**Talking toy robot with disc launcher and infrared remote**

**Who it is for**
- Children from three years, who want a robot that talks back, moves and shoots.
- Parents buy it as a gift. It is sold without cells.
- We make toys and have our own tool room and hand assembly lines. New tooling has to pay for itself on the first year's 100,000 sets.

**What it does**
- Tells stories, records speech, lights up, and reacts to a hand held before it.
- Travels with a stepping look and turns on the spot.
- Fires soft discs from its mouth.
- Has keys on its chest, and at least 20 commands on the remote.

**Targets**
- Standing, arms down: at most 330 mm tall and 130 mm deep, wherever its legs are.
- At most 1.1 kg for the set with cells.
- At least 0.15 m/s on a hard floor. It does not fall over on a 10° ramp, facing up or down.
- Head turns at least 25° each way, and survives being twisted by hand.
- Arms stay where a child puts them.
- At least eight discs loaded. 60 shots a minute, with a 2 N push on each disc.
- Supply: 4.5 V from AA cells (IEC LR6, 14.5 x 50.5 mm). The remote also takes AA cells.

**Safety (EN 71-1, EN 62115)**
- Discs leave with less than 0.08 J and do not fit the 31.7 mm small-parts cylinder.
- No small part comes off under a 90 N pull.
- Survives drops of 0.85 m onto a hard floor.
- No finger or pin reaches a live part. Cells are behind screwed doors.

**Cost**
- Factory cost of 14 euros a set.

# The design

## What the brief asks of the structure

I allow 866 g for the set without cells. Five cells at 23 g bring it to 981 g, of which the robot is about 0.87 kg, or 8.5 N.

- **Drop:** 8.5 N x 0.85 m = 7.2 J. If shell and floor give 6 mm, inner parts see about 850 / 6 = 140 times gravity.
- **Shove on one foot:** 8.5 N x 0.7 friction x 108 mm up to the hip = 0.64 N m. The offset of the leg adds 0.13 N m.
- **Tipping:** launcher, speaker and ears make the head heavy. I estimate the centre of mass at 142 mm up.

## Four choices that set the layout

| Question | Chosen | Alternative | Why it loses |
|---|---|---|---|
| How it travels | Wheels in both boots, legs that slide fore and aft | True stepping | The weight must move 32 mm sideways over each foot, a 13° lean at 142 mm height, with extra motors at hips and ankles |
| How it shoots | Spinning roller and idler | Spring striker | Saves a motor, but stands cocked behind an open mouth and needs a trip |
| How discs are stored | Flat stack under a lid in the crown | Row on edge | Needs a 35 mm high mouth; flat discs need 8 mm |
| How the head turns | Worm drive with slipping clutch | Spur train | Four 4:1 stages give only 256:1, and can be driven back by the head |

The 14 euro aim decides the motors: one size, 130, serves all five drives, so we buy 500,000 alike. It also leaves the arms to the child's hand and the stride without a sensor. Boots, gear cases and leg halves each fit both sides, which saves tools.

## Feet that drive, hips that only follow

Each boot has its own motor, so the feet can run together, in turn to step, or against each other to steer. The 28 mm wheels turn at 150 rpm: π x 0.028 x 2.5 = 0.22 m/s. Three spur stages give 4 x 4 x 3.7 = 59:1. The smallest ratio is last, which keeps the gear case round the axle 2.8 mm off the floor.

The driven axle is 42.5 mm behind the free wheels and about 11 mm behind the centre of mass. It carries 31.5 / 42.5 = 74% of the weight. That gives grip but little margin backward, so a heel skid 1.5 mm off the floor catches the robot. A toe skid does the same in front.

Each leg hangs on an acetal slide with 8 mm of travel each way. A rocker links the slides: as one goes forward, the other goes back. Without it both legs could drift to the same end. The slide's spigot is 17.6 x 6.8 mm and sits 12.5 mm deep in the thigh. At 0.77 N m its hollow section (about 120 mm³) sees 6 MPa. Two screws only draw it home.

The hip openings would let a pin through to the main board. The hip cover therefore spreads into a hood over each thigh.

## A head that a child will twist

The neck train is 30 x 3 x 3.1 = 279:1. Two toothed clutch faces with 45° flanks slip at 80 mN m. That is 80 / 3.1 = 26 mN m at the clutch, or 6.6 N at 3.9 mm radius. With a friction of 0.25 on the flanks, that takes a spring of 6.6 x 0.75 / 1.25 = 4 N. A steel cross pin ends the turn at 33°. A switch finds the centre again after a slip.

## Throwing a disc slowly enough

Nine discs of 6 mm make a 54 mm stack, which fits upright in the head within the height limit. A crank of 10 mm radius moves the feed slide 20 mm. The disc meets the roller after about 12 mm of that stroke, and the slide's horns carry the rest of the stack.

The 22 mm roller runs at 9,000 rpm, so its surface moves at 10.4 m/s. The disc takes up part of that as spin and leaves at an estimated 5 m/s. At 0.6 g it carries about 12 mJ, a third of it as spin. The soft rim is moulded through eight holes in the roller's web, so it can't lift at speed.

## Torque needed and given

| Axis | Needed | Given |
|---|---|---|
| Foot, each | Both tyres skidding in a turn: 3.1 N x 0.7 x 14 mm = 30 mN m | 35 mN m, or 0.55 W from a 1.5 W motor |
| Neck | 250 g at 40 mm radius, up to speed in 0.1 s: 13 mN m. Friction: 2.5 N x 0.3 x 11 mm = 8 mN m | 70 mN m at 30 rpm |
| Feeder | 2 N x 10 mm = 20 mN m | 60 mN m at 60 rpm |
| Roller | 12 mJ a shot | 1 mN m at 9,000 rpm, 0.9 W |
| Shoulder | 30 g, even if all at the fist: 25 mN m | Detent, about 35 mN m, in 30° clicks |

The foot's last mesh carries 35 / 9.25 = 3.8 N, about 10 MPa at the tooth root. The bearings are plain: mostly 2 mm steel in plastic, with the acetal neck journal and crank in ABS.

## What each family is made of

At 100,000 sets, a mould that costs an assumed 15,000 euros adds 0.15 euros to a set. Moulding therefore wins almost everywhere.

But there are 80 different moulded pieces, and with a mould for each, tools would take 80 x 0.15 = 12 of the 14 euros. The set can't be released for tooling until its pieces are grouped, by material and colour, into shared moulds and the whole set, tools included, is costed at no more than 14 euros. The model doesn't have this grouping or costing yet.

| Pieces | Material | Process | What it asks of the shape |
|---|---|---|---|
| Shells, boots, panels, cases | ABS, some sprayed silver | Injection moulding | Even walls near 2 mm, draft, bosses along the draw |
| Lenses, belly window | PC | Injection moulding | Holes along the draw |
| Hip frame and cover | PA6-GF30 | Injection moulding | Wider screw pilots |
| Gears, wheels, slides, journal | Acetal | Injection moulding | Cored hubs |
| Roller rim | TPE | Moulded over the roller | Holes to key it |
| Tyres, grommet, microphone boot | Natural rubber | Compression moulding | Simple parting |
| Key mats | Silicone | Compression moulding | Pockets for carbon pills |
| Worms | Brass | Turning | One set-up; no parting line across the thread |
| Axles and shafts | Steel | Wire, knurled | Smooth in the bearings |
| Contacts | Steel, nickel-plated | Stamping | Bent tails |
| Springs | Spring steel | Coiling | Plain straight coils |
| Circuit boards | FR4 | Reflow soldering | Flat outline |
| Discs, speaker pad | Foam | Die cutting | Flat outline |

Motors, speaker, microphone, switches, infrared receiver, screws and plain pins are bought.

## Leads through moving joints

Three AA cells in the back give 4.5 V. Five motors at 0.3 A, with sound and lamps, draw about 1.8 A. Each motor has its own resettable fuse against a stall.

Leads are fitted with their plugs on. The hip slides have a 6.4 x 4.8 mm window for a 5.8 x 4.5 mm plug. The head's leads go up the hollow journal, and a slotted grommet grips them.

## Building and servicing it

1. Lay the front torso face down; add keys, window, mat and chest board.
2. Screw in the hips, with both legs complete, then slide in the main board.
3. Screw in the finished head with its neck drive.
4. Lay in the arms, plug in the leads and close the back with six screws.

Those six screws also open the torso for repair. Cells change through a door whose screw stays in the door.

## Check against the brief

| Target | Verdict |
|---|---|
| 330 mm tall, 130 mm deep | Met: 294 mm, and 117 mm with the legs fully apart and the head turned |
| 1.1 kg | Met: 981 g |
| 0.15 m/s | Met with both feet running: 0.22 m/s. Missed if they step one at a time: 0.22 / 2 = 0.11 m/s; the slower foot must then keep rolling at 0.08 m/s or more |
| Turns on the spot | To be tested; needs about 30 of the 35 mN m |
| 10° ramp | To be tested; about 12° by the estimated centre of mass |
| Head 25° | Met: 30° each way |
| Twisted head, arms that stay | To be tested |
| Eight discs, 60 a minute, 2 N | Met: nine discs, 60 a minute at 6 N in mid-stroke, so faster at 2 N |
| 4.5 V from AA cells | Met: 3 x 1.5 V, in a bay with 15 mm pitch and 54.5 mm between contacts; the remote takes two |
| 20 commands | Met: 26 keys |
| Chest keys | Met: eight |
| Stories, recording, lights, hand sensing | To be tested; speaker, microphone, lamp boards and infrared receiver are drawn |
| 0.08 J | To be tested; about 12 mJ |
| 31.7 mm cylinder | Met: discs are 35 mm |
| 90 N pull, drops, live parts | To be tested |
| Screwed cell doors | Met: one captive screw in each |
| 14 euros | Missed: out of reach with a mould for each piece, and not costed with shared moulds; common motors and shared pieces serve it |

Weak spots that stay open:
- The stride is timed, not sensed, so slides may run against their stops. If trials show that timing can't prevent it, the rocker needs a switch.
- If all five motors start at once, the supply reaches the battery plug's 3 A rating. The controller must start them one after another.
- A foot stalled under a child's hand loads its last gear about four times as hard, until the fuse opens. Tooth fatigue at that 40 MPa has to be worked out before release; if it falls short, the gear must be wider.
- There are 86 screws to drive, and their labour belongs in the 14 euro costing.

design.py (build123d, millimetres) builds the pieces and their assembly, and ends with product, the parts list, where each made piece names the folder of its shop programs. Its other words: bodies: what moves as one, the first standing still; joins: how the copies of a body hold; joints: a tree, each at 0 in the pose drawn; after: joints that move first; holds_by: the pair that keeps a setting, or hand, or load; stops: copies that meet at the end of a range; loops: pins that close a linkage; couples: gears, screws, belts and cables; followers: pushed along until they touch; rolls: how it runs on the floor; cables: drawn only; order: each copy with the way it comes from, and how far; show: about six seconds of the product at work; comes_out: pulls right out; along: threaded on before the wire is fixed; beside: lies by the product; pushed: stays until it is moved on; bends: pressed aside as the other moves; limbs: a latch, tab or flap that bends as part of its piece; yearly: how many are made in a year; spec: the ratings, loads, sizes and flows of such a product; drives: what moves each axis; tools: tool points with their payload. Part 1 of 4:

FILE: design.py
"""Talking toy robot with a disc launcher in its head, and its infrared remote control."""
import functools
import math
from collections import namedtuple

from build123d import *


def polar(r, degrees, about=(0, 0)):
    return about[0] + r * math.cos(math.radians(degrees)), about[1] + r * math.sin(math.radians(degrees))


def span(middle, size):
    return middle - size / 2, middle + size / 2


def oblong(us, vs, r=0.0):
    return [(us[0], vs[0], r), (us[1], vs[0], r), (us[1], vs[1], r), (us[0], vs[1], r)]


def both(half):
    """Corners of a symmetric outline from those of its right half."""
    return [*half, *((-c[0], *c[1:]) for c in half[::-1] if c[0])]


def centres(*teeth, module=None):
    return (module or MODULE) * sum(teeth) / 2


# ---- Mouldings and screws
DRAFT, BOSS_DRAFT = 0.6, 1  # ribs and pockets; round bosses
Screw = namedtuple("Screw", "d length pilot clear boss well")
SHELL_SCREW = Screw(2.6, 8, 2.05, 2.9, 5.5, 5.8)  # thread-forming
SMALL_SCREW = Screw(2.2, 6.5, 1.75, 2.5, 4.6, 5.0)
SWITCH_SCREW, POWER_SCREW = SMALL_SCREW._replace(length=7), SMALL_SCREW._replace(length=4.5)
HIP_SCREW = SHELL_SCREW._replace(pilot=2.2)  # a wider pilot in filled nylon
SEAT = 1.8  # plastic under a screw's head
PIN, PIN_TIGHT, PIN_LOOSE = 2, 1.95, 2.15  # steel pins and shafts, and their moulded bores
PIN_SEAT, PIN_POINT = 1.97, 0.25  # plain pins are shut in between two blind seats; the others are knurled
BOARD = 1.2
LEAD_IN, PLUG_WAY = 0.7, (6.4, 4.8)  # at the mouth of a rib's slot; a window that a two-way JST PH plug of 5.8 x 4.5 passes

# ---- Gears and motors
MODULE, SHIFT, BACKLASH, PINION = 0.5, 0.35, 0.08, 10
MOTOR_D, MOTOR_FLATS, MOTOR_LONG, MOTOR_SHAFT = 20, 15, 25, 9.5  # size 130
WORM_PITCH_D, WORM_LONG, WORM_START, WORM_TEETH = 5, 10, 3.5, 30
WORM_LEAD, WORM_BORE, WORM_ROOT_D, WORM_GROOVE = math.pi * MODULE, PIN, 3.8, 0.42  # the groove's width at its root
WORM_REACH = (WORM_PITCH_D + MODULE * WORM_TEETH) / 2
WORM_CASE_WALL, SWITCH_WIDE, SWITCH_HIGH, SWITCH_PRESS = 1.5, 5, 2.6, 0.8

# ---- Feet: origin on the floor under the leg's axis
LEG_X, STRIDE = 32.3, 7
SOLE_OUTLINE = both([(29, -51, 28), (29, 44, 18)])
SOLE_Z, SOLE_FLOOR, SOLE_RIM = 4.5, 6.3, [(-55, 15.6), (48, 27)]  # the rim rises toward the heel: y, z
BOOT_WALL, BOOT_TOP = 1.8, 43
BOOT_ROWS = [(15, 25.8, -47.2, 40.8, 25, 15), (21, 25.4, -46.6, 40.4, 24.7, 15), (27, 24.6, -44.6, 39.2, 24, 15.5), (32, 23.5, -41, 36.4, 22.9, 16.5),
             (36, 22.5, -35.6, 32.6, 22, 18), (39.5, 21.6, -29, 28.1, 21.1, 19.5), (BOOT_TOP, 20.8, -23.5, 23, 20.3, 20.3)]  # z, half width, toe, heel, their radii
FOOT_SCREWS, FOOT_JOINT = [(-19.3, -26.5), (19.3, -26.5), (-14, 33), (14, 33)], 9.5
STRAP_Y, STRAP_Z = -30, 34.5
STRAP_ROWS = [(0, 28, 7.6), (3.5, 27.4, 7.3), (6.5, 24.6, 6.2), (8.8, 19, 4.2), (10, 11, 1.6)]  # height, length, width
WHEEL_D, WHEEL_WIDE, WHEEL_X, HUB_D = 28, 5, 17.9, 24  # they hold the gear case 2.8 off the floor
FREE_WHEEL_D, FREE_WHEEL_WIDE, FREE_WHEEL_X, FREE_WHEEL_Y = 14, 6, 9, -30.5
FREE_AXLE, FREE_AXLE_LONG, FORK = (FREE_WHEEL_Y, FREE_WHEEL_D / 2), 30, (1.4, 8)  # a fork of the boot on each side of a wheel: thick, long
STAGE_TEETH, AXLE_TEETH = 40, 37  # 4 x 4 x 3.7 = 59 to 1; the last gear must stay inside the wheels
AXLE, TRAIN_SLANT = (12, WHEEL_D / 2), 16  # y, z; close behind the centre of mass, so that the tyres carry three quarters of the robot and can turn it on the spot
SECOND_GEAR = polar(centres(PINION, AXLE_TEETH), 90, AXLE)
FIRST_GEAR = polar(centres(PINION, STAGE_TEETH), 180 + TRAIN_SLANT, SECOND_GEAR)
FOOT_MOTOR = polar(centres(PINION, STAGE_TEETH), 180 + TRAIN_SLANT, FIRST_GEAR)
FOOT_MOTOR_X, FOOT_PINION_X, FIRST_GEAR_X, SECOND_GEAR_X, AXLE_GEAR_X, STAGE_LONG = 5, 7.3, 6.1, 3.6, 1.5, 6.2
TONGUE, CASE_RIM, CASE_COVER, CASE_R = 2.4, 12.5, 14.1, 10.8  # gear case
PIN_BOSS_X = 14.9  # the cover's bosses behind the gear pins stay clear of the tyre
CASE_SCREWS, BOOT_LEAD = [(FOOT_MOTOR[0] - 10.5, FOOT_MOTOR[1]), polar(13.6, 0, SECOND_GEAR)], (-6.7, 9)
AXLE_LONG = 2 * WHEEL_X + WHEEL_WIDE
TOE_SKID, HEEL_SKID = (-44, 1.5), (43, 1.5)  # y, z; the heel's keeps the robot from falling over backward

# ---- Legs: the feet's origin
LEG_WALL, PANEL = 1.7, 1.6
SHIN = [(20.4, BOOT_TOP + 0.2), (21.4, 48), (21.5, 54), (20.4, 61), (18.7, 70), (17.4, 80), (16.6, 95)]  # radius, z
THIGH_R, THIGH_TOP, KNEE_Z, KNEE_SLANT = 14.5, 118, 89, 16
CALF_Z, CALF_SLANT = 70, 42  # where the shin panel meets the calf panel
ANKLE_SCREWS, THIGH_SCREW = [(0, 50), (0, 64)], (0, 93)  # y, z
LEG_SCREWS = [(at, TONGUE / 2, 0) for at in ANKLE_SCREWS] + [(THIGH_SCREW, 0, 1)]  # place, joint face, socket
SHIN_PEGS, CALF_PEGS, PEG = [(0, 75), (0, 82)], [(-10, 56), (10, 56)], 2.6

# ---- Hips: the robot's frame
HIP_Z, HIP_TRAVEL, HIP_SLIDE_LONG, HIP_SLIDE_HIGH = 107.9, 8, 32, 10.6  # the runners are greased
(HIP_FLOOR, HIP_ROOF), HIP_WALL_X, HIP_PLATE, HIP_COVER = span(HIP_Z, HIP_SLIDE_HIGH), 13.1, 1.6, 2.4
HIP_HALF, HIP_DEEP, HIP_RAIL, HIP_RAIL_GAP, HIP_RIB = 17, 19.3, (7.5, 9.2), 5.2, (3.6, 5.6)
HIP_SPIGOT, HIP_SLEEVE_X = (17.6, 6.8), (17.5, 30)  # the spigot's tip: wide, high; the mouth and the seat of its sleeve in the thigh
HIP_END, HIP_NECK = HIP_SPIGOT[0] / 2 + 0.2 + HIP_TRAVEL, HIP_SPIGOT[1] + 0.6
HIP_LUG, HIP_LUG_Y = (0, 96.8), -10  # x, z; screwed to the front torso
HIP_SLIDE_SCREWS, HIP_COVER_SCREWS = [(-6.1, HIP_Z), (6.1, HIP_Z)], [(x, y) for x in (-6.2, 6.2) for y in (-15.2, 15.2)]
ROCKER_R, ROCKER_PIN, ROCKER_Z, HIP_TAB_Y = 11.7, 2.4, HIP_ROOF + HIP_COVER + 0.1, 23
HOOD, HOOD_Z, HOOD_FOOT_X, HOOD_SLANT, HOOD_BEND = 1.8, THIGH_TOP + 1.2, 18.3, 60, 0.5  # the cover's hood over each thigh keeps fingers and pins from the main board and the cells' contacts
HIP_COVER_OUTLINE = both([(31, -19.4, 1), (34.6, -7), (34.6, 7), (31, 19.4, 1)])  # it follows the torso's wall and ends at the battery bay

# ---- Torso: the robot's frame
TORSO_WALL, TORSO_TOP, TORSO_FULLNESS = 2, 180.8, 2.7
TORSO_ROWS = [(90.4, 6, 6, 6), (91.5, 13, 13, 12), (94, 20, 21, 19), (97, 24.7, 26, 24), (101, 29, 31, 28.5), (111, 35, 37, 34), (119, 37.6, 39.5, 36),
              (131, 38.9, 41, 36.5), (145, 39.8, 41, 36.5), (160, 39.3, 38.8, 35), (170, 38.3, 34.8, 32), (177, 36, 29.5, 28), (183, 32, 23, 22.5)]  # z, half width, front, back
CHEST_Y, WAIST_Z, CROTCH_LINE_X = -34, 131.5, 3.5
WAIST_SEAM, WAIST_SLANT = (28, 127.5), 25  # x, z; it rises outward from the window's tips
KEY_PANEL, KEY_PANEL_DEEP = both([(25.8, WAIST_Z - 1.5), (25.8, 170, 23)]), 0.4  # the arch round the keys
NECKLINE_Z, NECKLINE_R, NECKLINE_DEEP = 175, 55, 1
SHOULDER_Z, SLEEVE_R, SLEEVE_X = 166.8, 18.5, 42.3
TORSO_SCREWS = [(way * x, z) for x, z in ((30.5, SHOULDER_Z), (30.5, 141.5), (9, 96.3)) for way in (-1, 1)]
KEY_D, KEY_PROUD, KEY_TRAVEL, WIDE_KEY_Z = 10.8, 1.4, 0.8, 144.7
PILL_D, PILL = 3, 0.5  # the carbon contact under each key
ROUND_KEYS = [(way * x, z) for x, z in ((7.3, 161.8), (18, 151.7), (18, 139)) for way in (-1, 1)]
WIDE_KEY, WIDE_KEY_MIDDLE = both([(9.6, 0.8, 1.8), (7.4, 6.6, 8), (4.3, 10.3, 2.5)]), 5.2
WINDOW = both([(12, 113.8, 20), (23, 120, 20), (32.3, WAIST_Z - 0.1, 2)])
WINDOW_LENS = (54, 24.8, -15, 119)  # half axes, and the middle's y and z
SENSORS, BELLY_LAMPS = [(x, 123.4) for x in (-11, 0, 11)], [(-21, 127.5), (21, 127.5)]  # emitter, receiver, emitter
RECEIVER_WIDE, RECEIVER_STAND, RECEIVER_LEADS = 5, 8.2, 5.8  # a TSOP38238: its back stands off the board, its leads lie under its lens
CHEST_BOARD_Y, CHEST_BOARD, MAT = -25.9, oblong((-25.3, 25.3), (110.5, 169), 2), 1.4
CHEST_SCREWS = [(way * x, z) for x, z in ((19.5, 163.5), (20.5, 114)) for way in (-1, 1)]
MAIN_BOARD_Z = 124
MAIN_BOARD = both([(32, -22), (35.3, -10), (35.3, 10), (32.5, 19), (5, 19), (5, 15, 1)])
PLUGS = {"battery": (26.5, 13), "switch": (18, 13), "left motor": (10, 13), "right motor": (-10, 13), "neck": (-22, 13), "feeder": (0, 7), "microphone": (-10.8, 0), "lamps": (-3.6, 0),
         "speaker": (3.6, 0), "roller": (10.8, 0), "chest": (0, -7)}  # on the main board; those of the head pass the neck's journal one by one
PLUG_PITCH, BATTERY_PITCH, CHEST_PLUG = 2, 2.5, (0, 139)  # JST PH, and XH for the cells
BACK_Y, BAY_Z, PACK_HALF, POWER_SWITCH, SWITCH_THROW = 38, 142.4, 26.5, (14, 109), 3
POWER_SWITCH_Y, POWER_SWITCH_EAR, POWER_SWITCH_HOLES = 32.5, 0.5, (-7.5, 7.5)  # mounting of an SS12F15 slide switch

# ---- Battery bays, for IEC LR6 (AA) cells: origin in the door's outer face, cells along y
CELL_D, CELL_LONG, CELL_PITCH, CELL_GRAMS = 14.3, 50.3, 15, 23
BAY_HALF, BAY_FLOOR, CELL_Z, DOOR, DOOR_SCREW_Y = 27.6, -16.6, -9.3, 1.8, -32.6
STRIP, CONTACT_WIDE, CONTACT_HIGH, CONTACT_FACE, GUARD_HIGH = 0.3, 6, 13, BAY_HALF - 0.35, 9.5
TAIL_WIDE, TAIL_DEEP, TAIL_BEND, TAIL_FOOT = 2.4, 1.35, 0.3, 2
CELL_SPRING_D, CELL_SPRING_WIRE, CELL_SPRING_LONG = 4.8, 0.45, 2 * CONTACT_FACE - CELL_LONG  # it takes up cells of 49.2 to 50.5
RETAINER_D, RETAINER, RETAINER_GROOVE, DOOR_WELL = 4, 0.4, 1.5, 0.8  # a DIN 6799 clip keeps each door's screw in its door

# ---- Neck drive: 30 x 3 x 31 / 10 = 279 to 1
NECK_RANGE, JOURNAL_D, JOURNAL_COLLAR, JOURNAL_FLANGE_Z = 30, 20, 24, 188
CLUTCH_TEETH, NECK_TEETH, NECK_MODULE = 30, 31, 0.8  # the last mesh is coarse, to bear the journal's play
CLUTCH_AT = polar(centres(PINION, NECK_TEETH, module=NECK_MODULE), 34)
NECK_WORM_GEAR = polar(centres(PINION, CLUTCH_TEETH), -90, CLUTCH_AT)
NECK_BASE_Z, NECK_GEAR_Z, NECK_COVER_Z, NECK_WING_X = 149.5, (166.8, 170.2), (170.5, 172.4), 27.8
NECK_RIB_Z, NECK_BEARING_D, NECK_POSTS, NECK_SOCKET = 173, 23.6, [(-20, 5), (12.5, -19.4)], 0.6  # the cover's bearing lies in the torso's ribs, its posts in the base
NECK_LUGS, NECK_LUG_Y = [(-30.5, 153.3), (30.5, 153.3)], -2.5  # x, z; screwed to the front torso
NECK_EARS, NECK_SWITCH = [(9.3, -12.5), (-25, 4.3)], (-19.5, 14.3)
NECK_PIN_Z, NECK_PIN_LONG, NECK_STOP = TORSO_TOP - TORSO_WALL - 1.3, 29, NECK_RANGE + 3
GROMMET_Z, GROMMET_SLOT, GROMMET_Y = (184.4, 188.4), 1.5, 3.5
SPRING_D, SPRING_WIRE, CLUTCH_SHAFT = 3.4, 0.4, (-1.5, 23)
CLUTCH_DOGS, CLUTCH_Z, CLUTCH_SPRING_Z, NECK_PINION_Z = 6, 2.2, 5, 13.8

# ---- Left arm: origin in the shoulder ball, +x outward, hanging along -z
SHOULDER_X, ARM_FORWARD, BALL_R, ARM_WALL = 60.2, 15, 17.1, 1.7
ARM_RANGE = [-156, 126]  # until the forearm meets the ear
BALL_SEAM = [(-4.4, 25), (-4.4, -7.6, 4), (25, -7.6), (25, 25)]  # x, z
COLLAR_R, COLLAR_X, COLLAR_BORE = 20, (42.6, 49), 16.2
PEG_NECK, DETENT_FLATS, DETENT_STEPS, DETENT_X, DETENT_HALF = 11, 15, 12, 35.1, 14
DETENT_WIDE, DETENT_BAR, DETENT_PRESS = 5, 1, 0.3  # 35 mN m, against the arm's 7.5
UPPER_ARM_X, UPPER_ARM_D, ELBOW_Z = 4, 17.6, -24.5
FOREARM_ROWS = [(ELBOW_Z, -6.2, 14.2, 10.3), (-27, -6.6, 16.4, 11.8), (-32, -6.8, 18.4, 13), (-38, -6.5, 20.4, 13.7), (-53, -4.9, 23.9, 14.2), (-70, -3, 25.8, 13.6)]  # z, inner x, outer x, half depth
CUFF_ROWS = [(-48, -1.4, 21, 12.4), (-62, -0.6, 22.6, 12.4), (-79, 0.4, 21.4, 11)]
FOREARM_END = [(-12, -54.5), (7, -54.5, 9), (21, -64, 25), (28, -68.5)]
CUFF_END = [(-12, -58.6), (6, -58.6, 7), (16, -69.5, 30), (25, -78)]
FOREARM_PANEL = [(-3, -27.5, 1), (12.5, -27.5, 3), (17.5, -40, 20), (20, -53.5, 1.2), (-2, -46, 2.5)]
FIST = [(-8.6, -70.5, 1.5), (1.5, -60.2, 2), (8, -60.2, 2), (17.6, -70, 3), (19, -76, 3), (16, -85.5, 1.5), (5, -86.5, 1.5), (-3, -79.5, 1.5), (-3.8, -74.8)]
FIST_MIDDLE, FIST_DEPTH = (7, -72.5), 11.5
ELBOW_SCREW, WRIST_SCREW, WRIST_PEG, ARM_TONGUE = (UPPER_ARM_X, -32.5), (8.5, -50), (8.5, -56.8), 1.5  # x, z

# ---- Head: origin in its middle
HEAD_Z, HEAD_HALF, HEAD_R, HEAD_WALL = 235.5, 66.5, 55, 2.2
HEAD_SCREWS = [(-33, 30), (33, 30), (-30, -41), (30, -41)]  # x, z
UPPER_JOINT_Y = -12
TEMPLE_X, TEMPLE_SLANT, EAR_X, EAR_R, EAR_LENS_END, EAR_BOARD_X = 55.4, 6.7, 63, 29.3, -18.3, 49.5
EYE = [(25.2, 19), (31, 17.2), (35.3, 11.5), (37, 2), (34.6, -7.8), (29.5, -11.8), (23.3, -12.9), (17.5, -11.5), (14.4, -6), (13.8, 1), (15.6, 12.5), (19.5, 17.3)]  # x, z, seen from the front
MOUTH = [(31.6, -18.8), (30.5, -25.5), (27.3, -32.3), (22.5, -37.6), (16.2, -41.2), (8.5, -43.3), (0, -44)]
EYE_SCREW, MOUTH_SCREWS, EYE_JOINT_Y, MOUTH_JOINT_Y = (25, 3), [(-16, -36), (16, -36)], -42, -31
FACE_SCREWS = [((way * EYE_SCREW[0], EYE_SCREW[1]), EYE_JOINT_Y) for way in (1, -1)] + [(at, MOUTH_JOINT_Y) for at in MOUTH_SCREWS]
INLAY, SLOT_WIDE, MIC_Z, MIC_Y = 1.8, 41, -36, -35.5
CROWN = [(0, -50.2), (13, -48.5), (25, -42.6), (34.5, -30.5), (39, -12), (38.7, 6), (34.5, 21), (25, 32.5), (13, 38), (0, 39.5)]  # x, y, seen from above
CROWN_THICK, CROWN_FLOOR, CROWN_EDGE = 1.6, 37.5, 0.7
LID, LID_TAB, LID_TAB_Z = both([(27.5, -37.5, 27), (27.5, 25, 27)]), both([(0, -41, 2.5), (7.5, -35)]), 42.6
HATCH = both([(28.6, -38.9, 28), (29.3, 0), (28.8, 26.4, 25.5)])  # in the shells, under the crown
LID_DOME, HINGE, LID_OPEN = (59, 52.5, 6.3), (31, 51.2), 212  # half axes and rise; y, z; open, it lies on the crown
KNUCKLE, KNUCKLE_R, KNUCKLE_THROAT = 11, 2.6, 1.8  # a clip: forced past its stop, the lid springs off its pin unharmed
LID_PIN_LONG, CATCH_Y, CATCH_Z, CATCH_WIDE, CATCH_BARB = 16, -6.2, 42.6, 4, 0.6  # a snap finger on each side of the lid
EAR_KEY = (0, -14), (6, 1.3)  # y, z, and its size
BROW = both([(8.4, 29.8), (26.2, 38.8, 0.8), (22.6, 41.6, 1), (6.7, 37.2)])  # x, z, seen from the front
BROW_SLANT, BROW_BOARD_Y, BROW_SCREW_Z = 28, -36.5, 11.8
BROW_FLANGE, BROW_FLANGE_THICK, BROW_POCKET = 1.2, 1, both([(10.2, 23.9), (29.3, 35.2), (29.3, 43)])  # under the crown
LAMP_BOARD, LAMP_AT, LAMP_LEADS_Y = oblong((-4.5, 4.5), (-4.5, 22.5), 1), (0, 20), (7.3, 11)
SPEAKER_Z, SPEAKER_Y, SPEAKER_D, SPEAKER_SCREWS = 17.5, 37, 36, [(-23.5, 17.5), (23.5, 17.5)]
PAD_D, PAD, SPEAKER_CLAMP_Y = 13, 2, SPEAKER_Y - 6.4  # the foam is squeezed 30%

# ---- Launcher: the head's frame
DISC_D, DISC_HOLE, DISC_THICK, DISCS = 35, 12, 6, 9
DECK_Z, DECK, CHANNEL, COVER, MAGAZINE_Y = -29, 1.8, 7.2, 1.6, -6.4
COVER_Z, DECK_HALF, DECK_FRONT, DECK_BACK = DECK_Z + CHANNEL + COVER, 51.6, 39.4, 42.3  # the deck's half axes
DECK_RIB_X, DECK_RIB_Y = 42, 17.5  # slotted ribs of both shells carry it
ROLLER_D, NIP, NIP_Y = 22, DISC_D - 1.5, -23.5  # the nip takes a disc after 12 mm of the stroke, when the slide is under the next one's middle
ROLLER_HUB_D, ROLLER_WEB_D, ROLLER_KEYS, ROLLER_KEY_D, ROLLER_KEY_R = 11, 19.4, 8, 2, 7.6  # the rim is moulded over the web and through its holes
ROLLER_AT, IDLER_AT, ROLLER_Z = ((NIP + ROLLER_D) / 2, NIP_Y), (-(NIP + FREE_WHEEL_D) / 2, NIP_Y), DECK_Z + 3.5
ROLLER_EARS = [(ROLLER_AT[0], NIP_Y + 15), (ROLLER_AT[0] + 12.5, NIP_Y + 6)]
CRANK_TEETH, CRANK_R, CRANK_PIN, CRANK_AT, CRANK_DISC = 50, 10, 3, (0, 29.3), 23.2  # 30 x 5 = 150 to 1
FEED_WORM_GEAR, FEED_TURN = polar(centres(PINION, CRANK_TEETH), 201, CRANK_AT), 70
FEED_EARS = [(21.9, -24.7), (9.3, 12.5), (-17, 24.3)]
SLIDE_HALF, SLIDE_HIGH, HOME_SWITCH, HOME_SWITCH_Z = 13, 5, (34.5, 26.2), DECK_Z + 2.6
GUIDE_X, HORN_Y = DISC_D / 2 + 0.7, (2, 13.5)  # the slide's horns reach round the disc, between its guides
DECK_SCREWS, CROWN_SCREWS = [(25, 11), (-26, 9), (-34, -21), (43.5, 4)], [(-23, MAGAZINE_Y), (23, MAGAZINE_Y)]

# ---- Remote control: origin in the middle of its face, y up, z toward the thumbs
REMOTE_AT, REMOTE_TURN = (129.3, -46, 31.6), -10
REMOTE = both([(23.6, -24.4, 14), (37, -34.8, 7.5), (53.6, -11.5, 21), (54.6, 6, 30), (42.3, 31.7, 15)])
FACEPLATE = both([(24, -21.9, 25), (39.5, -25.6, 10), (50.4, -11, 18), (51.2, 5.5, 27), (40.3, 29.2, 13), (15, 29.2), (0, 24.6, 24)])
FACEPLATE_THICK, REMOTE_MAT_Z, REMOTE_JOINT, REMOTE_BACK, REMOTE_WALL = 1.8, -3.2, -10, -27, 2
REMOTE_BOARD_Z = REMOTE_MAT_Z - MAT - BOARD
REMOTE_SCREWS = [(-45.2, 8.5), (45.2, 8.5), (-9.6, 22.6), (9.6, 22.6)]
DIGIT_D, DIGIT_KEYS = 9.6, [(13.4 * k, -3.3) for k in range(-3, 2)] + [(12.3 * k, -14.5) for k in range(-3, 2)]
STOP_KEY, FIRE_KEY, MIDDLE_KEYS = (-26.7, 14), (27.6, 13.8), (0, 13.8)
PETAL_KEY = [(8.2, 0.9, 1), (14.8, 0.9, 1.5), (13.4, 8, 6), (8.3, 12.6, 1.2), (3.4, 7.4, 1)]
ARROW_KEY = both([(4, 6.8, 8), (7.8, 9.6, 1.2), (3.8, 13.5, 8)])
STORY_KEY = both([(8.4, 1.2, 1.6), (6.8, 6.6, 7), (4, 10.4, 2.5)])
OVAL_KEYS, OVAL_TURN = [(43.3, -1.2), (31.3, -6.2), (39.6, -14.2), (26.3, -16.2)], 25
REMOTE_LEADS, EMITTER_LEADS, REMOTE_HOLE = (35, 3), (0, 15), 4.8  # on the board
KEY_WEB, REMOTE_KEY_TRAVEL = 0.45, 0.6
REMOTE_LAMP, EMITTER_Y, REMOTE_BAY_Y = (-26.7, 25.8), 28.4, -3.8


# ---- Features. axis: "x", "y" or "z"; u, v: the other two coordinates, in order; a size holds at a and widens by its draft toward b.
def point(axis, uv, along):
    u, v = uv
    return Vector({"x": (along, u, v), "y": (u, along, v), "z": (u, v, along)}[axis])


def level(axis, along):
    return {"x": Plane.YZ.offset(along), "y": Plane.XZ.offset(-along), "z": Plane.XY.offset(along)}[axis]


def outline(corners, grow=0.0):
    """A closed line through corners (u, v) or (u, v, radius), offset outward by grow."""
    if sum(a[0] * b[1] - a[1] * b[0] for a, b in zip(corners, [*corners[1:], corners[0]])) < 0:
        corners = corners[::-1]
    spots, bends, edges = [Vector(c[0], c[1]) for c in corners], [], []
    for k, corner in enumerate(corners):
        u, v = (spots[k] - spots[k - 1]).normalized(), (spots[(k + 1) % len(spots)] - spots[k]).normalized()
        turn = math.atan2(u.cross(v).Z, u.dot(v))
        tip = spots[k] + Vector(u.Y + v.Y, -u.X - v.X) * (grow / (1 + u.dot(v)))
        r = max(corner[2] + (grow if turn > 0 else -grow), 0.2) if len(corner) > 2 and corner[2] else 0
        reach = r * math.tan(abs(turn) / 2)
        bends.append((tip - u * reach, tip + (v - u).normalized() * (r / math.cos(turn / 2) - r), tip + v * reach))
    for bend, following in zip(bends, bends[1:] + bends[:1]):
        if (bend[0] - bend[2]).length > 1e-6:
            edges.append(Edge.make_three_point_arc(*bend))
        edges.append(Edge.make_line(bend[2], following[0]))
    return Wire(edges)


def plate(axis, corners, a, b, grow=0.0, draft=DRAFT):
    first = level(axis, a) * outline(corners, grow)
    if not draft:
        return Solid.extrude(Face(first), point(axis, (0, 0), b - a))
    return Solid.make_loft([first, level(axis, b) * outline(corners, grow + abs(b - a) * math.tan(math.radians(draft)))], ruled=True)


def block(axis, us, vs, a, b, r=0.0, grow=0.0, draft=DRAFT):
    return plate(axis, oblong(us, vs, r), a, b, grow, draft)


def box(xs, ys, zs):
    return block("z", xs, ys, *zs, draft=0)


def post(axis, uv, a, b, d, draft=BOSS_DRAFT):
    base = Plane(point(axis, uv, a), z_dir=point(axis, (0, 0), b - a))
    if not draft:
        return Solid.make_cylinder(d / 2, abs(b - a), base)
    return Solid.make_cone(d / 2, d / 2 + abs(b - a) * math.tan(math.radians(draft)), abs(b - a), base)


def rod(axis, uv, a, b, d):
    return post(axis, uv, a, b, d, draft=0)


def turned(axis, profile, uv=(0, 0)):
    """A round body from its profile of (radius, place along the axis[, corner radius])."""
    frame = Plane(point(axis, uv, 0), x_dir=point(axis, (1, 0), 0), z_dir=point(axis, (1, 0), 0).cross(point(axis, (0, 0), 1)))
    return Solid.revolve(Face(frame * outline(profile)), 360, Axis(frame.origin, frame.y_dir))


def bore(axis, uv, mouth, end, d):
    """A straight hole with a lead-in at its mouth."""
    way = math.copysign(1, end - mouth)
    return turned(axis, [(0, mouth), (d / 2 + 0.3, mouth), (d / 2, mouth + 0.3 * way), (d / 2, end), (0, end)], uv)


def pilot(axis, uv, mouth, end, screw):
    """The drafted hole that a screw cuts its thread in; it goes on beyond the screw, to core the boss."""
    way, r = math.copysign(1, end - mouth), screw.pilot / 2 + 0.03
    return turned(axis, [(0, mouth), (screw.d / 2 + 0.05, mouth), (r, mouth + 0.35 * way), (r - abs(end - mouth) * math.tan(math.radians(DRAFT)), end), (0, end)], uv)


def well_wall(axis, uv, joint, outside, screw, socket=1.0):
    """The tube round a screw well, from the joint face out to the shell."""
    return post(axis, uv, joint - math.copysign(socket, outside - joint), outside, screw.well + 2.4)


def well(axis, uv, joint, outside, screw, socket=1.0):
    """The room for a screw's head and shank, and the socket that centres the boss it goes into."""
    way, r = math.copysign(1, outside - joint), screw.well / 2
    cup = [(0, joint - way * socket), (screw.boss / 2 + 0.2, joint - way * socket), (screw.boss / 2 + 0.1, joint)] if socket else [(0, joint)]
    return turned(axis, [*cup, (screw.clear / 2, joint), (screw.clear / 2, joint + way * SEAT), (r, joint + way * SEAT), (r + 0.0175 * abs(outside - joint), outside), (0, outside)], uv)


def slot(xs, mouth, end, zs):
    """The cut across a rib that takes a plate along y, with a lead-in at its mouth."""
    way = math.copysign(1, end - mouth)
    side = lambda z, out: [(mouth - way * LEAD_IN, z + out * 1.5 * LEAD_IN), (mouth + way * 2 * LEAD_IN, z), (end, z)]
    return plate("x", side(zs[0], -1) + side(zs[1], 1)[::-1], *xs, draft=0)


def facing(axis, uv, along, way=1):
    """The place of a piece whose own z points along the axis, or against it; a screw's head lies that way."""
    return Location(Plane(point(axis, uv, along), x_dir=point(axis, (1, 0), 0), z_dir=point(axis, (0, 0), way)))


def mirrored(piece):
    with BuildPart() as other:
        mirror(piece, about=Plane.YZ)
    return other.part


def spur(teeth, shift=0.0, module=MODULE):
    """The face of an involute gear of 20 degrees, with a tooth on +x."""
    pitch, slant = module * teeth / 2, math.radians(20)
    base, root, tip = pitch * math.cos(slant), pitch - module * (1.25 - shift), pitch + module * (0.92 + shift)
    roll = lambda r: math.tan(a := math.acos(min(base / r, 1))) - a
    half = lambda r: math.degrees((module * (math.pi / 2 + 2 * shift * math.tan(slant)) - BACKLASH) / (2 * pitch) + roll(pitch) - roll(r))
    low = base if base > root + 0.1 else root
    edges = []
    for k in range(teeth):
        rise, fall = ([polar(r, 360 * k / teeth + way * half(r)) for r in (low, (low + tip) / 2, tip, root)] for way in (-1, 1))
        edges += [Edge.make_three_point_arc(*rise[:3]), Edge.make_line(rise[2], fall[2]), Edge.make_three_point_arc(*fall[:3])]
        edges.append(Edge.make_line(fall[3], polar(root, 360 * (k + 1) / teeth - half(root))))
        if low > root:
            edges += [Edge.make_line(rise[3], rise[0]), Edge.make_line(fall[0], fall[3])]
    return Face(Wire(edges))


def meshed(turn, teeth, here, there, others):
    """The turn at which a gear of others teeth, there, meshes with the one here."""
    way = math.degrees(math.atan2(there[1] - here[1], there[0] - here[0]))
    return way + 180 + (180 + (way - turn) * teeth) / others


# ---- Bought parts
def make_screw(screw):
    head, high = 1.9 * screw.d, 0.83 * screw.d
    with BuildPart() as part:
        add(turned("z", [(0, -screw.length), (0.1 * screw.d, -screw.length), (screw.d / 2, 0.8 * screw.d - screw.length), (screw.d / 2, 0), (head / 2, 0), (head / 2, 0.55 * high), (head / 3, high), (0, high)]))
        with BuildSketch(Plane.XY.offset(high)):
            Rectangle(screw.d, 0.5)
            Rectangle(0.5, screw.d)
        extrude(amount=-0.55 * high, mode=Mode.SUBTRACT)
    return part.part


def make_pin(length):
    with BuildPart() as pin:
        Cylinder(PIN / 2, length, align=(Align.CENTER, Align.CENTER, Align.MIN))
        chamfer(pin.edges().filter_by(GeomType.CIRCLE), 0.2)
    return pin.part


def make_motor():
    with BuildPart() as motor:
        with BuildSketch():
            Circle(MOTOR_D / 2)
            Rectangle(MOTOR_D + 1, MOTOR_FLATS, mode=Mode.INTERSECT)
        extrude(amount=-MOTOR_LONG)
        add([rod("z", (0, 0), 0, 1.6, 6), rod("z", (0, 0), -MOTOR_LONG, -MOTOR_LONG - 2, 10)])
        add([box(span(x, 1.5), span(0, 0.3), (-MOTOR_LONG - 2, -MOTOR_LONG)) for x in (-7, 7)])  # solder tags
        add(rod("z", (0, 0), 1.6, -MOTOR_LONG, PIN + 0.06), mode=Mode.SUBTRACT)
    return motor.part


def make_motor_shaft():
    knurl = [(PIN / 2, 2.4), (PIN / 2 + 0.01, 2.6), (PIN / 2 + 0.01, 7), (PIN / 2, 7.2)]  # its mean height
    with BuildPart() as shaft:
        add(turned("z", [(0, 0.1 - MOTOR_LONG), (PIN / 2, 0.1 - MOTOR_LONG), *knurl, (PIN / 2, MOTOR_SHAFT - 0.2), (PIN / 2 - 0.2, MOTOR_SHAFT), (0, MOTOR_SHAFT)]))
    return shaft.part


def make_leaf_switch():
    """Its blades point along +x and are pressed from -y; they are drawn straight and shut"""
    with BuildPart() as switch:
        add(box((-4, 4), span(0, SWITCH_WIDE), (0, SWITCH_HIGH)))
        add([box((4, 20.5), (-0.15, 0.15), (0.2, 2.6)), box((4, 15), (0.6, 0.9), (0.2, 2.6)), box((13.5, 14.5), (0.15, 0.6), (0.9, 1.9))])
        add([box((-6, -4), span(y, 0.3), (0.6, 2.2)) for y in (-1.2, 1.2)])  # solder tags
        Cylinder(1.2, 8, mode=Mode.SUBTRACT)
    return switch.part


# ---- Pieces that several drives share
def wire_pin(length):
    with BuildPart() as pin:
        Cylinder(PIN / 2, length)
        chamfer(pin.edges().filter_by(GeomType.CIRCLE), PIN_POINT)
    return pin.part


def coil(outer, wire, fitted):
    with BuildPart() as spring:
        with BuildSketch():
            Circle(outer / 2)
            Circle(outer / 2 - wire, mode=Mode.SUBTRACT)
        extrude(amount=fitted)
    return spring.part


def lug(at, y, root, screw):
    """An ear on a plate's face at the height root, slotted from its tip for a screw along y."""
    way, (x, z) = math.copysign(1, at[1] - root), at
    fork = both([(screw.clear / 2, -screw.clear / 2, screw.clear / 2 - 0.1), (screw.clear / 2 + 0.06, 4)])
    return block("z", span(x, screw.boss + 1.8), span(y + SEAT / 2, SEAT - 0.08), z + way * 2.8, root) - plate("y", [(x + c[0], z + way * c[1], *c[2:]) for c in fork], y - 1, y + SEAT + 1, draft=0)


def switch_seat(at, floor, top):
    """A pillar with two cheeks, which clock the leaf switch that lies on it at the height top."""
    half = SWITCH_WIDE / 2 + 0.03
    cradle = [(at[1] + u, top + v) for u, v in both([(half, 0), (half, 1.4), (half + 0.4, 2)])]
    return block("z", span(at[0], 6.6), span(at[1], SWITCH_WIDE + 2.6), top + 1.8, floor, 0.6) - plate("x", cradle, *span(at[0], 9), draft=0)


def make_motor_pinion():
    with BuildPart() as pinion:
        extrude(spur(PINION, SHIFT), 5, dir=(0, 0, 1))
        add(bore("z", (0, 0), 0, 5, PIN_TIGHT), mode=Mode.SUBTRACT)
    return pinion.part


def make_free_wheel():
    r, half = FREE_WHEEL_D / 2, FREE_WHEEL_WIDE / 2
    with BuildPart() as wheel:
        add(turned("z", [(0, -half), (2.3, -half), (2.4, -0.8), (r - 1.7, -0.8), (r - 1.6, -half), (r - 0.1, -half, 0.4), (r, 0), (r - 0.1, half, 0.4), (r - 1.6, half), (r - 1.7, 0.8), (2.4, 0.8), (2.3, half), (0, half)]))
        add(bore("z", (0, 0), -half, half, PIN_TIGHT), mode=Mode.SUBTRACT)
    return wheel.part


def make_worm():
    """Single start, right hand; the groove passes +x at z = 0."""
    root, top = WORM_ROOT_D / 2, WORM_PITCH_D / 2 + MODULE + 0.1
    half = WORM_GROOVE / 2 + (top - root) * math.tan(math.radians(20))
    section = Face(Wire.make_polygon([(root, 0, -WORM_GROOVE / 2), (top, 0, -half), (top, 0, half), (root, 0, WORM_GROOVE / 2)]))
    groove = Solid.sweep(section, Wire([Edge.make_helix(WORM_LEAD, WORM_LEAD, root)]), is_frenet=True)
    with BuildPart() as worm:
        Cylinder(WORM_PITCH_D / 2 + MODULE, WORM_LONG, rotation=(0, 0, 90), align=(Align.CENTER, Align.CENTER, Align.MIN))
        for k in range(-1, 7):
            add(Pos(0, 0, k * WORM_LEAD) * groove, mode=Mode.SUBTRACT)
        add(bore("z", (0, 0), 0, WORM_LONG, WORM_BORE), mode=Mode.SUBTRACT)
    return worm.part


def make_worm_gear():
    """Stands on the case's floor, with its wheel level with the motor's shaft."""
    with BuildPart() as gear:
        extrude(Pos(0, 0, 0.3) * spur(PINION, SHIFT), MOTOR_FLATS / 2 - 1.8, dir=(0, 0, 1))
        extrude(Pos(0, 0, MOTOR_FLATS / 2 - 1.5) * spur(WORM_TEETH), 3, dir=(0, 0, 1))
        add([bore("z", (0, 0), 0.3, MOTOR_FLATS, PIN_LOOSE), post("z", (0, 0), MOTOR_FLATS / 2, MOTOR_FLATS, 3, 5)], mode=Mode.SUBTRACT)  # a well for grease
    return gear.part


def worm_case(side, wheel, wheel_r, ears):
    """The cup over motor, worm, worm gear (at the origin) and the wheel that this drives. The motor lies along x on that side of y."""
    y, back, high, wall = side * WORM_REACH, -MOTOR_SHAFT - MOTOR_LONG, MOTOR_FLATS + 0.05, WORM_CASE_WALL
    rooms = lambda top, grow: [block("z", (back - 0.1, -MOTOR_SHAFT + 0.1), span(y, MOTOR_D + 0.1), top, 0, 0.5, grow), block("z", (-MOTOR_SHAFT - 1, 5), span(y, 7.4), top, 0, 1, grow),
                               post("z", (0, 0), top, 0, MODULE * (WORM_TEETH + 2) + 1 + 2 * grow), post("z", wheel, top, 0, 2 * (wheel_r + grow))]
    with BuildPart() as case:
        add(rooms(high + wall, wall))
        add([post("z", ear, SEAT, 0, 8.6) for ear in ears])
        add(rooms(high, 0), mode=Mode.SUBTRACT)
        add(block("z", (back - 3, back + 1), span(y, 16.5), MOTOR_FLATS / 2 + 5.2, 0), mode=Mode.SUBTRACT)  # end cap and leads
        add(block("z", (-11, -6), (side * 0.3, side * 3.2), high, 0), mode=Mode.SUBTRACT)
        add(post("z", (0, 0), MOTOR_FLATS / 2 + 1.7, high, 4.6))
        add(bore("z", (0, 0), MOTOR_FLATS / 2 + 1.7, high, PIN + 0.05), mode=Mode.SUBTRACT)
        add([rod("z", ear, 0, SEAT, SMALL_SCREW.clear) for ear in ears], mode=Mode.SUBTRACT)
    return case.part


def worm_places(side, turn):
    """In a worm case whose gear stands at this turn: the motor, and the worm in mesh."""
    motor = Location(Plane((-MOTOR_SHAFT, side * WORM_REACH, MOTOR_FLATS / 2), x_dir=(0, -side, 0), z_dir=(1, 0, 0)))
    tooth = -side * math.radians(turn - 90 * side) * MODULE * WORM_TEETH / 2
    return motor, motor * Pos(0, 0, WORM_START) * Rot(0, 0, -360 * (tooth + MOTOR_SHAFT - WORM_START) / WORM_LEAD)


# ---- Feet
def boot_corners(half, toe, heel, toe_r, heel_r):
    return both([(half, toe, toe_r), (half, heel, heel_r)])


@functools.cache
def boot_skin(wall=0.0):
    sections = []
    for k, (z, half, toe, heel, toe_r, heel_r) in enumerate(BOOT_ROWS):
        before, after = BOOT_ROWS[max(k - 1, 0)], BOOT_ROWS[min(k + 1, len(BOOT_ROWS) - 1)]
        slant = [math.atan2(abs(after[i] - before[i]), after[0] - before[0]) for i in (2, 3)]
        drop = wall * (z - 21) / (BOOT_TOP - 21) if k else wall / 2
        toe_in, heel_in = (wall / math.cos(a) - drop * math.tan(a) for a in slant)
        sections.append(Pos(0, 0, z - drop) * outline(boot_corners(half - wall, toe + toe_in, heel - heel_in, toe_r - wall, heel_r - wall)))
    return Solid.make_loft(sections)


def strap_section(height, long, wide, grow=0.0):
    return Pos(0, 0, height) * outline(oblong(span(0, long), span(0, wide), 0.48 * wide), grow)


def axle_forks(top):
    """A fork on each side of a free wheel, and a web between them over the wheel."""
    reach, (thick, long) = FREE_WHEEL_WIDE / 2 + 0.3 + FORK[0] / 2, FORK
    forks = [block("z", span(way * FREE_WHEEL_X + x, thick), span(FREE_WHEEL_Y, long), SOLE_FLOOR + 0.2, top) for way in (-1, 1) for x in (-reach, reach)]
    webs = [block("z", span(way * FREE_WHEEL_X, 2 * reach), span(FREE_WHEEL_Y, 1.2), FREE_WHEEL_D + 1.5, top) for way in (-1, 1)]
    return forks, webs


def make_boot():
    strap = oblong(span(0, STRAP_ROWS[0][1]), span(STRAP_Y, STRAP_ROWS[0][2]), 0.48 * STRAP_ROWS[0][2])
    notch = both([(PIN_LOOSE / 2 + 0.5, -0.7), (PIN_LOOSE / 2, -0.2), (PIN_LOOSE / 2 - 0.02, PIN_LOOSE / 2, 0.9)])
    with BuildPart() as room:
        add(boot_skin(BOOT_WALL))
        add([post("z", at, FOOT_JOINT, BOOT_TOP, SHELL_SCREW.boss) for at in FOOT_SCREWS], mode=Mode.SUBTRACT)
        add(plate("z", strap, STRAP_Z - SEAT, BOOT_TOP, 1.7), mode=Mode.SUBTRACT)
        for ribs in axle_forks(BOOT_TOP - 5):
            add(ribs, mode=Mode.SUBTRACT)
        add([block("z", (3, 12), span(y, 1.2), FOOT_MOTOR[1] + 8, BOOT_TOP) - gear_room(0, CASE_COVER, 1.55, 0)[0] for y in (-13, 13)], mode=Mode.SUBTRACT)  # on the gear case
    with BuildPart() as boot:
        add(boot_skin())
        add(box((-30, 30), span(STRAP_Y + 1.3, 0.6), (0, BOOT_TOP)) - boot_skin(0.35), mode=Mode.SUBTRACT)  # the toe cap's seam
        add(room.part, mode=Mode.SUBTRACT)
        add([post("z", at, FOOT_JOINT, BOOT_ROWS[0][0], SHELL_SCREW.boss) for at in FOOT_SCREWS] + axle_forks(BOOT_ROWS[0][0])[0])
        add(Pos(0, *FREE_AXLE) * plate("x", notch, *span(0, FREE_AXLE_LONG), draft=0), mode=Mode.SUBTRACT)
        add([pilot("z", at, FOOT_JOINT, 28, SHELL_SCREW) for at in FOOT_SCREWS], mode=Mode.SUBTRACT)
        add([plate("z", strap, STRAP_Z, BOOT_TOP + 1, 0.1), rod("z", (0, STRAP_Y), STRAP_Z - SEAT, STRAP_Z, SMALL_SCREW.clear)], mode=Mode.SUBTRACT)
        add([box(span(0, TONGUE + 0.2), (-11.1, 11.1), (BOOT_TOP - 3, BOOT_TOP)), rod("z", BOOT_LEAD, BOOT_TOP - 3, BOOT_TOP, math.hypot(*PLUG_WAY))], mode=Mode.SUBTRACT)  # tongue, motor lead
    return boot.part


def make_instep_strap():
    with BuildPart() as strap:
        add(Solid.make_loft([strap_section(*row) for row in STRAP_ROWS]))
        add([block("z", span(x, 7.6), span(0, 3.6), 5.6, 0, 1.5, draft=4) for x in (-6.8, 6.8)], mode=Mode.SUBTRACT)
        add(pilot("z", (0, 0), 0, 7.5, SMALL_SCREW), mode=Mode.SUBTRACT)
    return strap.part


def foot_sole(way):
    """Its toe skid lies toward the outside."""
    with BuildPart() as sole:
        add(plate("z", SOLE_OUTLINE, SOLE_Z, 30, draft=-4))
        add(plate("x", [*SOLE_RIM, (48, 40), (-55, 40)], -40, 40, draft=0), mode=Mode.SUBTRACT)
        fillet(sole.faces().sort_by(Axis.Z)[-1].edges(), 1)
        add(plate("z", boot_corners(*BOOT_ROWS[0][1:]), SOLE_FLOOR, 30, 0.02), mode=Mode.SUBTRACT)
        add([block("z", span(way * 5, 13), (TOE_SKID[0], TOE_SKID[0] + 3), TOE_SKID[1], SOLE_Z, 0.5, draft=30), block("z", span(0, 20), (HEEL_SKID[0] - 1.5, HEEL_SKID[0]), HEEL_SKID[1], SOLE_Z, 0.5, draft=8)])
        add([block("z", span(way * 5, 12), (-43.5, -41.5), 3.3, SOLE_FLOOR, 0.5, draft=20)], mode=Mode.SUBTRACT)
        add([well_wall("z", at, FOOT_JOINT, SOLE_FLOOR, SHELL_SCREW) for at in FOOT_SCREWS])
        add([well("z", at, FOOT_JOINT, SOLE_Z, SHELL_SCREW) for at in FOOT_SCREWS], mode=Mode.SUBTRACT)
        add([block("z", span(x, 1.4), span(FREE_WHEEL_Y, 6.4), 10, SOLE_FLOOR) for x in (-2.8, 2.8)])  # hold the front axle until the boot is on
        add(block("z", span(0, FREE_AXLE_LONG + 0.4), span(FREE_WHEEL_Y, PIN_LOOSE), (FREE_WHEEL_D - PIN_LOOSE) / 2, 10), mode=Mode.SUBTRACT)
        add([box(span(x, FREE_WHEEL_WIDE + 0.6), span(FREE_WHEEL_Y, FREE_WHEEL_D + 1), (0, SOLE_FLOOR)) for x in (-FREE_WHEEL_X, FREE_WHEEL_X)], mode=Mode.SUBTRACT)
        add([box(span(x, WHEEL_WIDE + 1.2), span(AXLE[0], WHEEL_D - 3), (0, SOLE_FLOOR)) for x in (-WHEEL_X, WHEEL_X)], mode=Mode.SUBTRACT)
        add(box((-TONGUE / 2 - 0.3, WHEEL_X), span(AXLE[0], 17.4), (0, SOLE_FLOOR)), mode=Mode.SUBTRACT)  # the gear case's last stage
    return sole.part


def make_left_sole():
    return foot_sole(1)


def make_right_sole():
    return foot_sole(-1)


def gear_room(a, b, grow, draft=DRAFT):
    """The foot's gear chamber, seen along x; its floor lies on the sole."""
    front, rear, floor, slant = FOOT_MOTOR[0] - MOTOR_FLATS / 2 - 0.35, SECOND_GEAR[0] + CASE_R, SOLE_FLOOR + 1.5, math.radians(TRAIN_SLANT)
    roof = lambda y: SECOND_GEAR[1] + CASE_R / math.cos(slant) + (y - SECOND_GEAR[0]) * math.tan(slant)
    train = [(front, floor, 4), (rear, floor, 7), (rear, roof(rear), CASE_R - 0.1), (front, roof(front), 3)]
    return [plate("x", train, a, b, grow, draft), post("x", AXLE, a, b, 2 * (9.85 + 0.85 * grow), draft and BOSS_DRAFT)]


def make_gear_case():
    floor, back = TONGUE / 2, FOOT_MOTOR_X - MOTOR_LONG - 0.1
    motor, flats = (oblong(span(FOOT_MOTOR[0], MOTOR_FLATS + 0.1), span(FOOT_MOTOR[1], high), 4) for high in (MOTOR_D + 0.1, 2 * MOTOR_D))
    with BuildPart() as case:
        add(gear_room(CASE_RIM, -floor, 1.3))
        add([post("x", at, CASE_RIM, -floor, SMALL_SCREW.boss + 0.6) for at in CASE_SCREWS])
        add(plate("x", [(-11, 25), (11, 25), (11, 52, 4), (5.5, 70, 4), (-5.5, 70, 4), (-11, 52, 4)], floor, -floor))  # tongue
        add([plate("x", motor, back - 1.5, -floor, 1.2), post("x", AXLE, WHEEL_WIDE / 2 - WHEEL_X + 0.25, -floor, 5.6)])
        add(gear_room(floor, CASE_RIM, 0), mode=Mode.SUBTRACT)
        add([post("x", FIRST_GEAR, FIRST_GEAR_X - 0.15, floor, 4.6), post("x", SECOND_GEAR, SECOND_GEAR_X - 0.15, floor, 4.2)])
        add([plate("x", flats, back, floor) & post("x", FOOT_MOTOR, back, floor, MOTOR_D + 0.1, DRAFT), post("x", FOOT_MOTOR, back, back - 2, 10.3)], mode=Mode.SUBTRACT)
        add(block("x", span(FOOT_MOTOR[0], 3), (FOOT_MOTOR[1] - 8.5, 35), back + 2, back - 2, draft=3), mode=Mode.SUBTRACT)  # tags and leads
        add([bore("x", FIRST_GEAR, FIRST_GEAR_X - 0.15, -0.1, PIN_SEAT), bore("x", SECOND_GEAR, SECOND_GEAR_X - 0.15, -0.1, PIN_SEAT)], mode=Mode.SUBTRACT)
        add([rod("x", AXLE, floor, -WHEEL_X, PIN_LOOSE), post("x", AXLE, -11, floor, 2.8)], mode=Mode.SUBTRACT)
        add([pilot("x", at, CASE_RIM, 0.5, SMALL_SCREW) for at in CASE_SCREWS], mode=Mode.SUBTRACT)
        add([rod("x", at, -floor, floor, SHELL_SCREW.boss + 0.1) for at in ANKLE_SCREWS], mode=Mode.SUBTRACT)
    return case.part


def make_gear_case_cover():
    with BuildPart() as cover:
        add(gear_room(CASE_RIM, CASE_COVER, 1.3, 0))
        add([rod("x", at, CASE_RIM, CASE_COVER, SMALL_SCREW.boss + 0.6) for at in CASE_SCREWS])
        add(rod("x", AXLE, CASE_COVER, WHEEL_X - WHEEL_WIDE / 2 - 0.25, 4.6))  # takes the wheel's thrust
        add([rod("x", at, CASE_COVER, PIN_BOSS_X, 4.6) for at in (FIRST_GEAR, SECOND_GEAR)])
        add(rod("x", SECOND_GEAR, CASE_RIM, SECOND_GEAR_X + STAGE_LONG + 0.15, 4))
        add([post("x", (FOOT_MOTOR[0] - 2, FOOT_MOTOR[1] + z), FOOT_MOTOR_X + 0.05, CASE_RIM, 2.4) for z in (-7, 7)])  # hold the motor in
        add([rod("x", at, 5, 14, PIN + 0.05) for at in (FIRST_GEAR, SECOND_GEAR)], mode=Mode.SUBTRACT)
        add([bore("x", at, CASE_RIM, WHEEL_X, PIN_LOOSE) for at in (AXLE, FOOT_MOTOR)], mode=Mode.SUBTRACT)
        add([rod("x", at, CASE_RIM, CASE_COVER, SMALL_SCREW.clear) for at in CASE_SCREWS], mode=Mode.SUBTRACT)
    return cover.part


def make_stage_gear():
    with BuildPart() as gear:
        extrude(spur(PINION, SHIFT), STAGE_LONG - 2, dir=(0, 0, 1))
        extrude(Pos(0, 0, STAGE_LONG - 2) * spur(STAGE_TEETH, -SHIFT), 2, dir=(0, 0, 1))
        add(bore("z", (0, 0), 0, STAGE_LONG, PIN_LOOSE), mode=Mode.SUBTRACT)
    return gear.part

def make_axle_gear():
    with BuildPart() as gear:
        Cylinder(2.4, 2.8, align=(Align.CENTER, Align.CENTER, Align.MIN))
        extrude(Pos(0, 0, 2.8) * spur(AXLE_TEETH, -SHIFT), 3, dir=(0, 0, 1))
        add(bore("z", (0, 0), 0, 5.8, PIN_TIGHT), mode=Mode.SUBTRACT)
    return gear.part


def make_axle():
    return wire_pin(AXLE_LONG)


def make_free_axle():
    return wire_pin(FREE_AXLE_LONG)


def make_wheel():
    """A ridge keeps the tyre on."""
    r, half = HUB_D / 2, WHEEL_WIDE / 2
    side = [(2.4, half), (2.5, 0.8), (r - 1.6, 0.8), (r - 1.5, half), (r - 0.3, half), (r, half - 0.3), (r, 0.6), (r + 0.5, 0.5)]
    with BuildPart() as hub:
        add(turned("z", [(0, half), *side, *((u, -v) for u, v in side[::-1]), (0, -half)]))
        add(bore("z", (0, 0), -half, half, PIN_TIGHT), mode=Mode.SUBTRACT)
    return hub.part


def make_tyre():
    r, half = 0.975 * HUB_D / 2, WHEEL_WIDE / 2  # it is stretched over its hub
    side = [(r + 0.55, 0.55), (r, 0.65), (r, half), (WHEEL_D / 2, half, 0.7)]
    with BuildPart() as ring:
        add(turned("z", [*side, *((c[0], -c[1], *c[2:]) for c in side[::-1])]))
    return ring.part


# ---- Legs: a half lies on the +x side of its seam
def half_round(edges):
    """Half a turn about z of a closed profile in the y-z plane."""
    return Solid.revolve(Face(Plane.YZ * Wire(edges)), -180, Axis.Z)


@functools.cache
def leg_skin(wall=0.0):
    """Thigh, and the core under the panels."""
    r, dome = THIGH_R - wall, THIGH_TOP - THIGH_R
    core = [(u - PANEL - 0.1 - wall, z) for u, z in SHIN[:5]] + [(r + 0.6, 80), (r, 88)]
    foot = (0, SHIN[0][1] + (1.5 if wall <= 0 else -2))
    core[0] = (core[0][0] - 0.3 * (wall > 0), core[0][1] - (wall > 0))
    rings = [(r, 96.6), (r - 0.3, 97), (r, 97.4), (r, 99.6), (r - 0.3, 100), (r, 100.4)] if wall == 0 else []
    straight = [core[-1], *rings, (r, dome)]
    return half_round([Edge.make_line(foot, core[0]), Edge.make_spline(core), *(Edge.make_line(a, b) for a, b in zip(straight, straight[1:])),
                       Edge.make_three_point_arc((r, dome), polar(r, 45, (0, dome)), (0, dome + r)), Edge.make_line((0, dome + r), foot)])


def peg_seat(at):
    """How far from the seam the leg's core lies at a peg."""
    r = next(a[0] + (b[0] - a[0]) * (at[1] - a[1]) / (b[1] - a[1]) for a, b in zip(SHIN, SHIN[1:]) if at[1] <= b[1]) - PANEL
    return math.sqrt(r * r - at[0] ** 2)


def leg_half(inner):
    spigot, (mouth, seat) = oblong(span(0, HIP_SPIGOT[0]), span(HIP_Z, HIP_SPIGOT[1]), 1), (LEG_X - x for x in HIP_SLEEVE_X)
    fan = plate("z", [(TONGUE / 2 + 0.3, -6), (24, -24), (24, 24), (TONGUE / 2 + 0.3, 6)], 40, 80, draft=0)
    with BuildPart() as room:
        add(leg_skin(LEG_WALL))
        add([post("x", at, peg_seat(at) - 5, 25, PEG + 2.2) for at in SHIN_PEGS + CALF_PEGS], mode=Mode.SUBTRACT)
        add([block("x", span(0, 50), span(z, 1.5), 0, 25) & fan for _, z in ANKLE_SCREWS], mode=Mode.SUBTRACT)  # webs on the ankle's bosses
        if inner:
            add([plate("x", spigot, seat - SEAT, 25, LEG_WALL), block("x", span(0, 1.2), (THIGH_SCREW[1], HIP_Z), seat, 25)], mode=Mode.SUBTRACT)  # the hip's sleeve, and a web under it
            add([well_wall("x", at, joint, 25, SHELL_SCREW, 0) for at, joint, _ in LEG_SCREWS], mode=Mode.SUBTRACT)
        else:
            add([post("x", at, joint, 25, SHELL_SCREW.boss + (0 if socket else 1.2)) for at, joint, socket in LEG_SCREWS], mode=Mode.SUBTRACT)
    with BuildPart() as half:
        add(leg_skin())
        if inner:
            add(plate("x", spigot, mouth, 0, LEG_WALL))
        add(room.part, mode=Mode.SUBTRACT)
        for at in SHIN_PEGS + CALF_PEGS:
            add([rod("x", at, 5, 25, PEG + 0.08), post("x", at, peg_seat(at) - 2.3, 25, PEG + 0.08, 2)], mode=Mode.SUBTRACT)
        if inner:
            add(rod("x", THIGH_SCREW, 0, -1, SHELL_SCREW.well + 2.4))
            add([well("x", at, joint, 25, SHELL_SCREW, socket) for at, joint, socket in LEG_SCREWS], mode=Mode.SUBTRACT)
            add([plate("x", spigot, seat, 25, 0.06), block("x", span(0, PLUG_WAY[0]), span(HIP_Z, PLUG_WAY[1]), seat - SEAT, seat, 0.6)], mode=Mode.SUBTRACT)
            add([rod("x", at, seat - SEAT, seat, SMALL_SCREW.clear) for at in HIP_SLIDE_SCREWS], mode=Mode.SUBTRACT)
        else:
            add([rod("x", at, -TONGUE / 2, TONGUE / 2, SHELL_SCREW.boss) for at in ANKLE_SCREWS])
            add([pilot("x", at, -joint, 12 if socket else 16, SHELL_SCREW) for at, joint, socket in LEG_SCREWS], mode=Mode.SUBTRACT)
    return half.part


def make_inner_leg_half():
    return leg_half(True)


def make_outer_leg_half():
    return leg_half(False)


def under(z, slant, gap=0.0):
    """All that lies below a line that rises toward the heel."""
    rise = 40 * math.tan(math.radians(slant))
    return plate("x", [(-40, z - rise), (40, z + rise), (40, 0), (-40, 0)], -1, 30, gap, draft=-1)


def leg_panel(pegs, upper):
    with BuildPart() as panel:
        foot = (0, SHIN[0][1] + 1.7)
        add(half_round([Edge.make_line(foot, SHIN[0]), Edge.make_spline(SHIN), Edge.make_line(SHIN[-1], (0, SHIN[-1][1])), Edge.make_line((0, SHIN[-1][1]), foot)]))
        if upper:
            add(under(KNEE_Z, KNEE_SLANT), mode=Mode.INTERSECT)
            fillet(max((e for e in panel.edges() if e.center().Z > 80 and e.center().X > 5), key=lambda e: e.length), 1.2)
            add(under(CALF_Z, CALF_SLANT, 0.1), mode=Mode.SUBTRACT)
        else:
            add(under(CALF_Z, CALF_SLANT, -0.1), mode=Mode.INTERSECT)
        add([leg_skin(-0.1), rod("z", (0, 0), 40, 48, 2 * SHIN[0][0] - 2 * PANEL - 0.4)], mode=Mode.SUBTRACT)
        add([rod("x", at, peg_seat(at) - 5, peg_seat(at) + 0.9, PEG) for at in pegs])
        add(box((-1, 0.1), (-30, 30), (0, 120)), mode=Mode.SUBTRACT)
    return panel.part


def make_left_shin_panel():
    return leg_panel(SHIN_PEGS, True)


def make_right_shin_panel():
    return mirrored(make_left_shin_panel())


def make_left_calf_panel():
    return leg_panel(CALF_PEGS, False)


def make_right_calf_panel():
    return mirrored(make_left_calf_panel())


def make_right_inner_calf_panel():
    with BuildPart() as panel:
        add(make_left_calf_panel())
        add([post("x", at, 10, 25, SHELL_SCREW.well + 0.2) for at in ANKLE_SCREWS], mode=Mode.SUBTRACT)  # for the screwdriver
    return panel.part


def make_left_inner_calf_panel():
    return mirrored(make_right_inner_calf_panel())
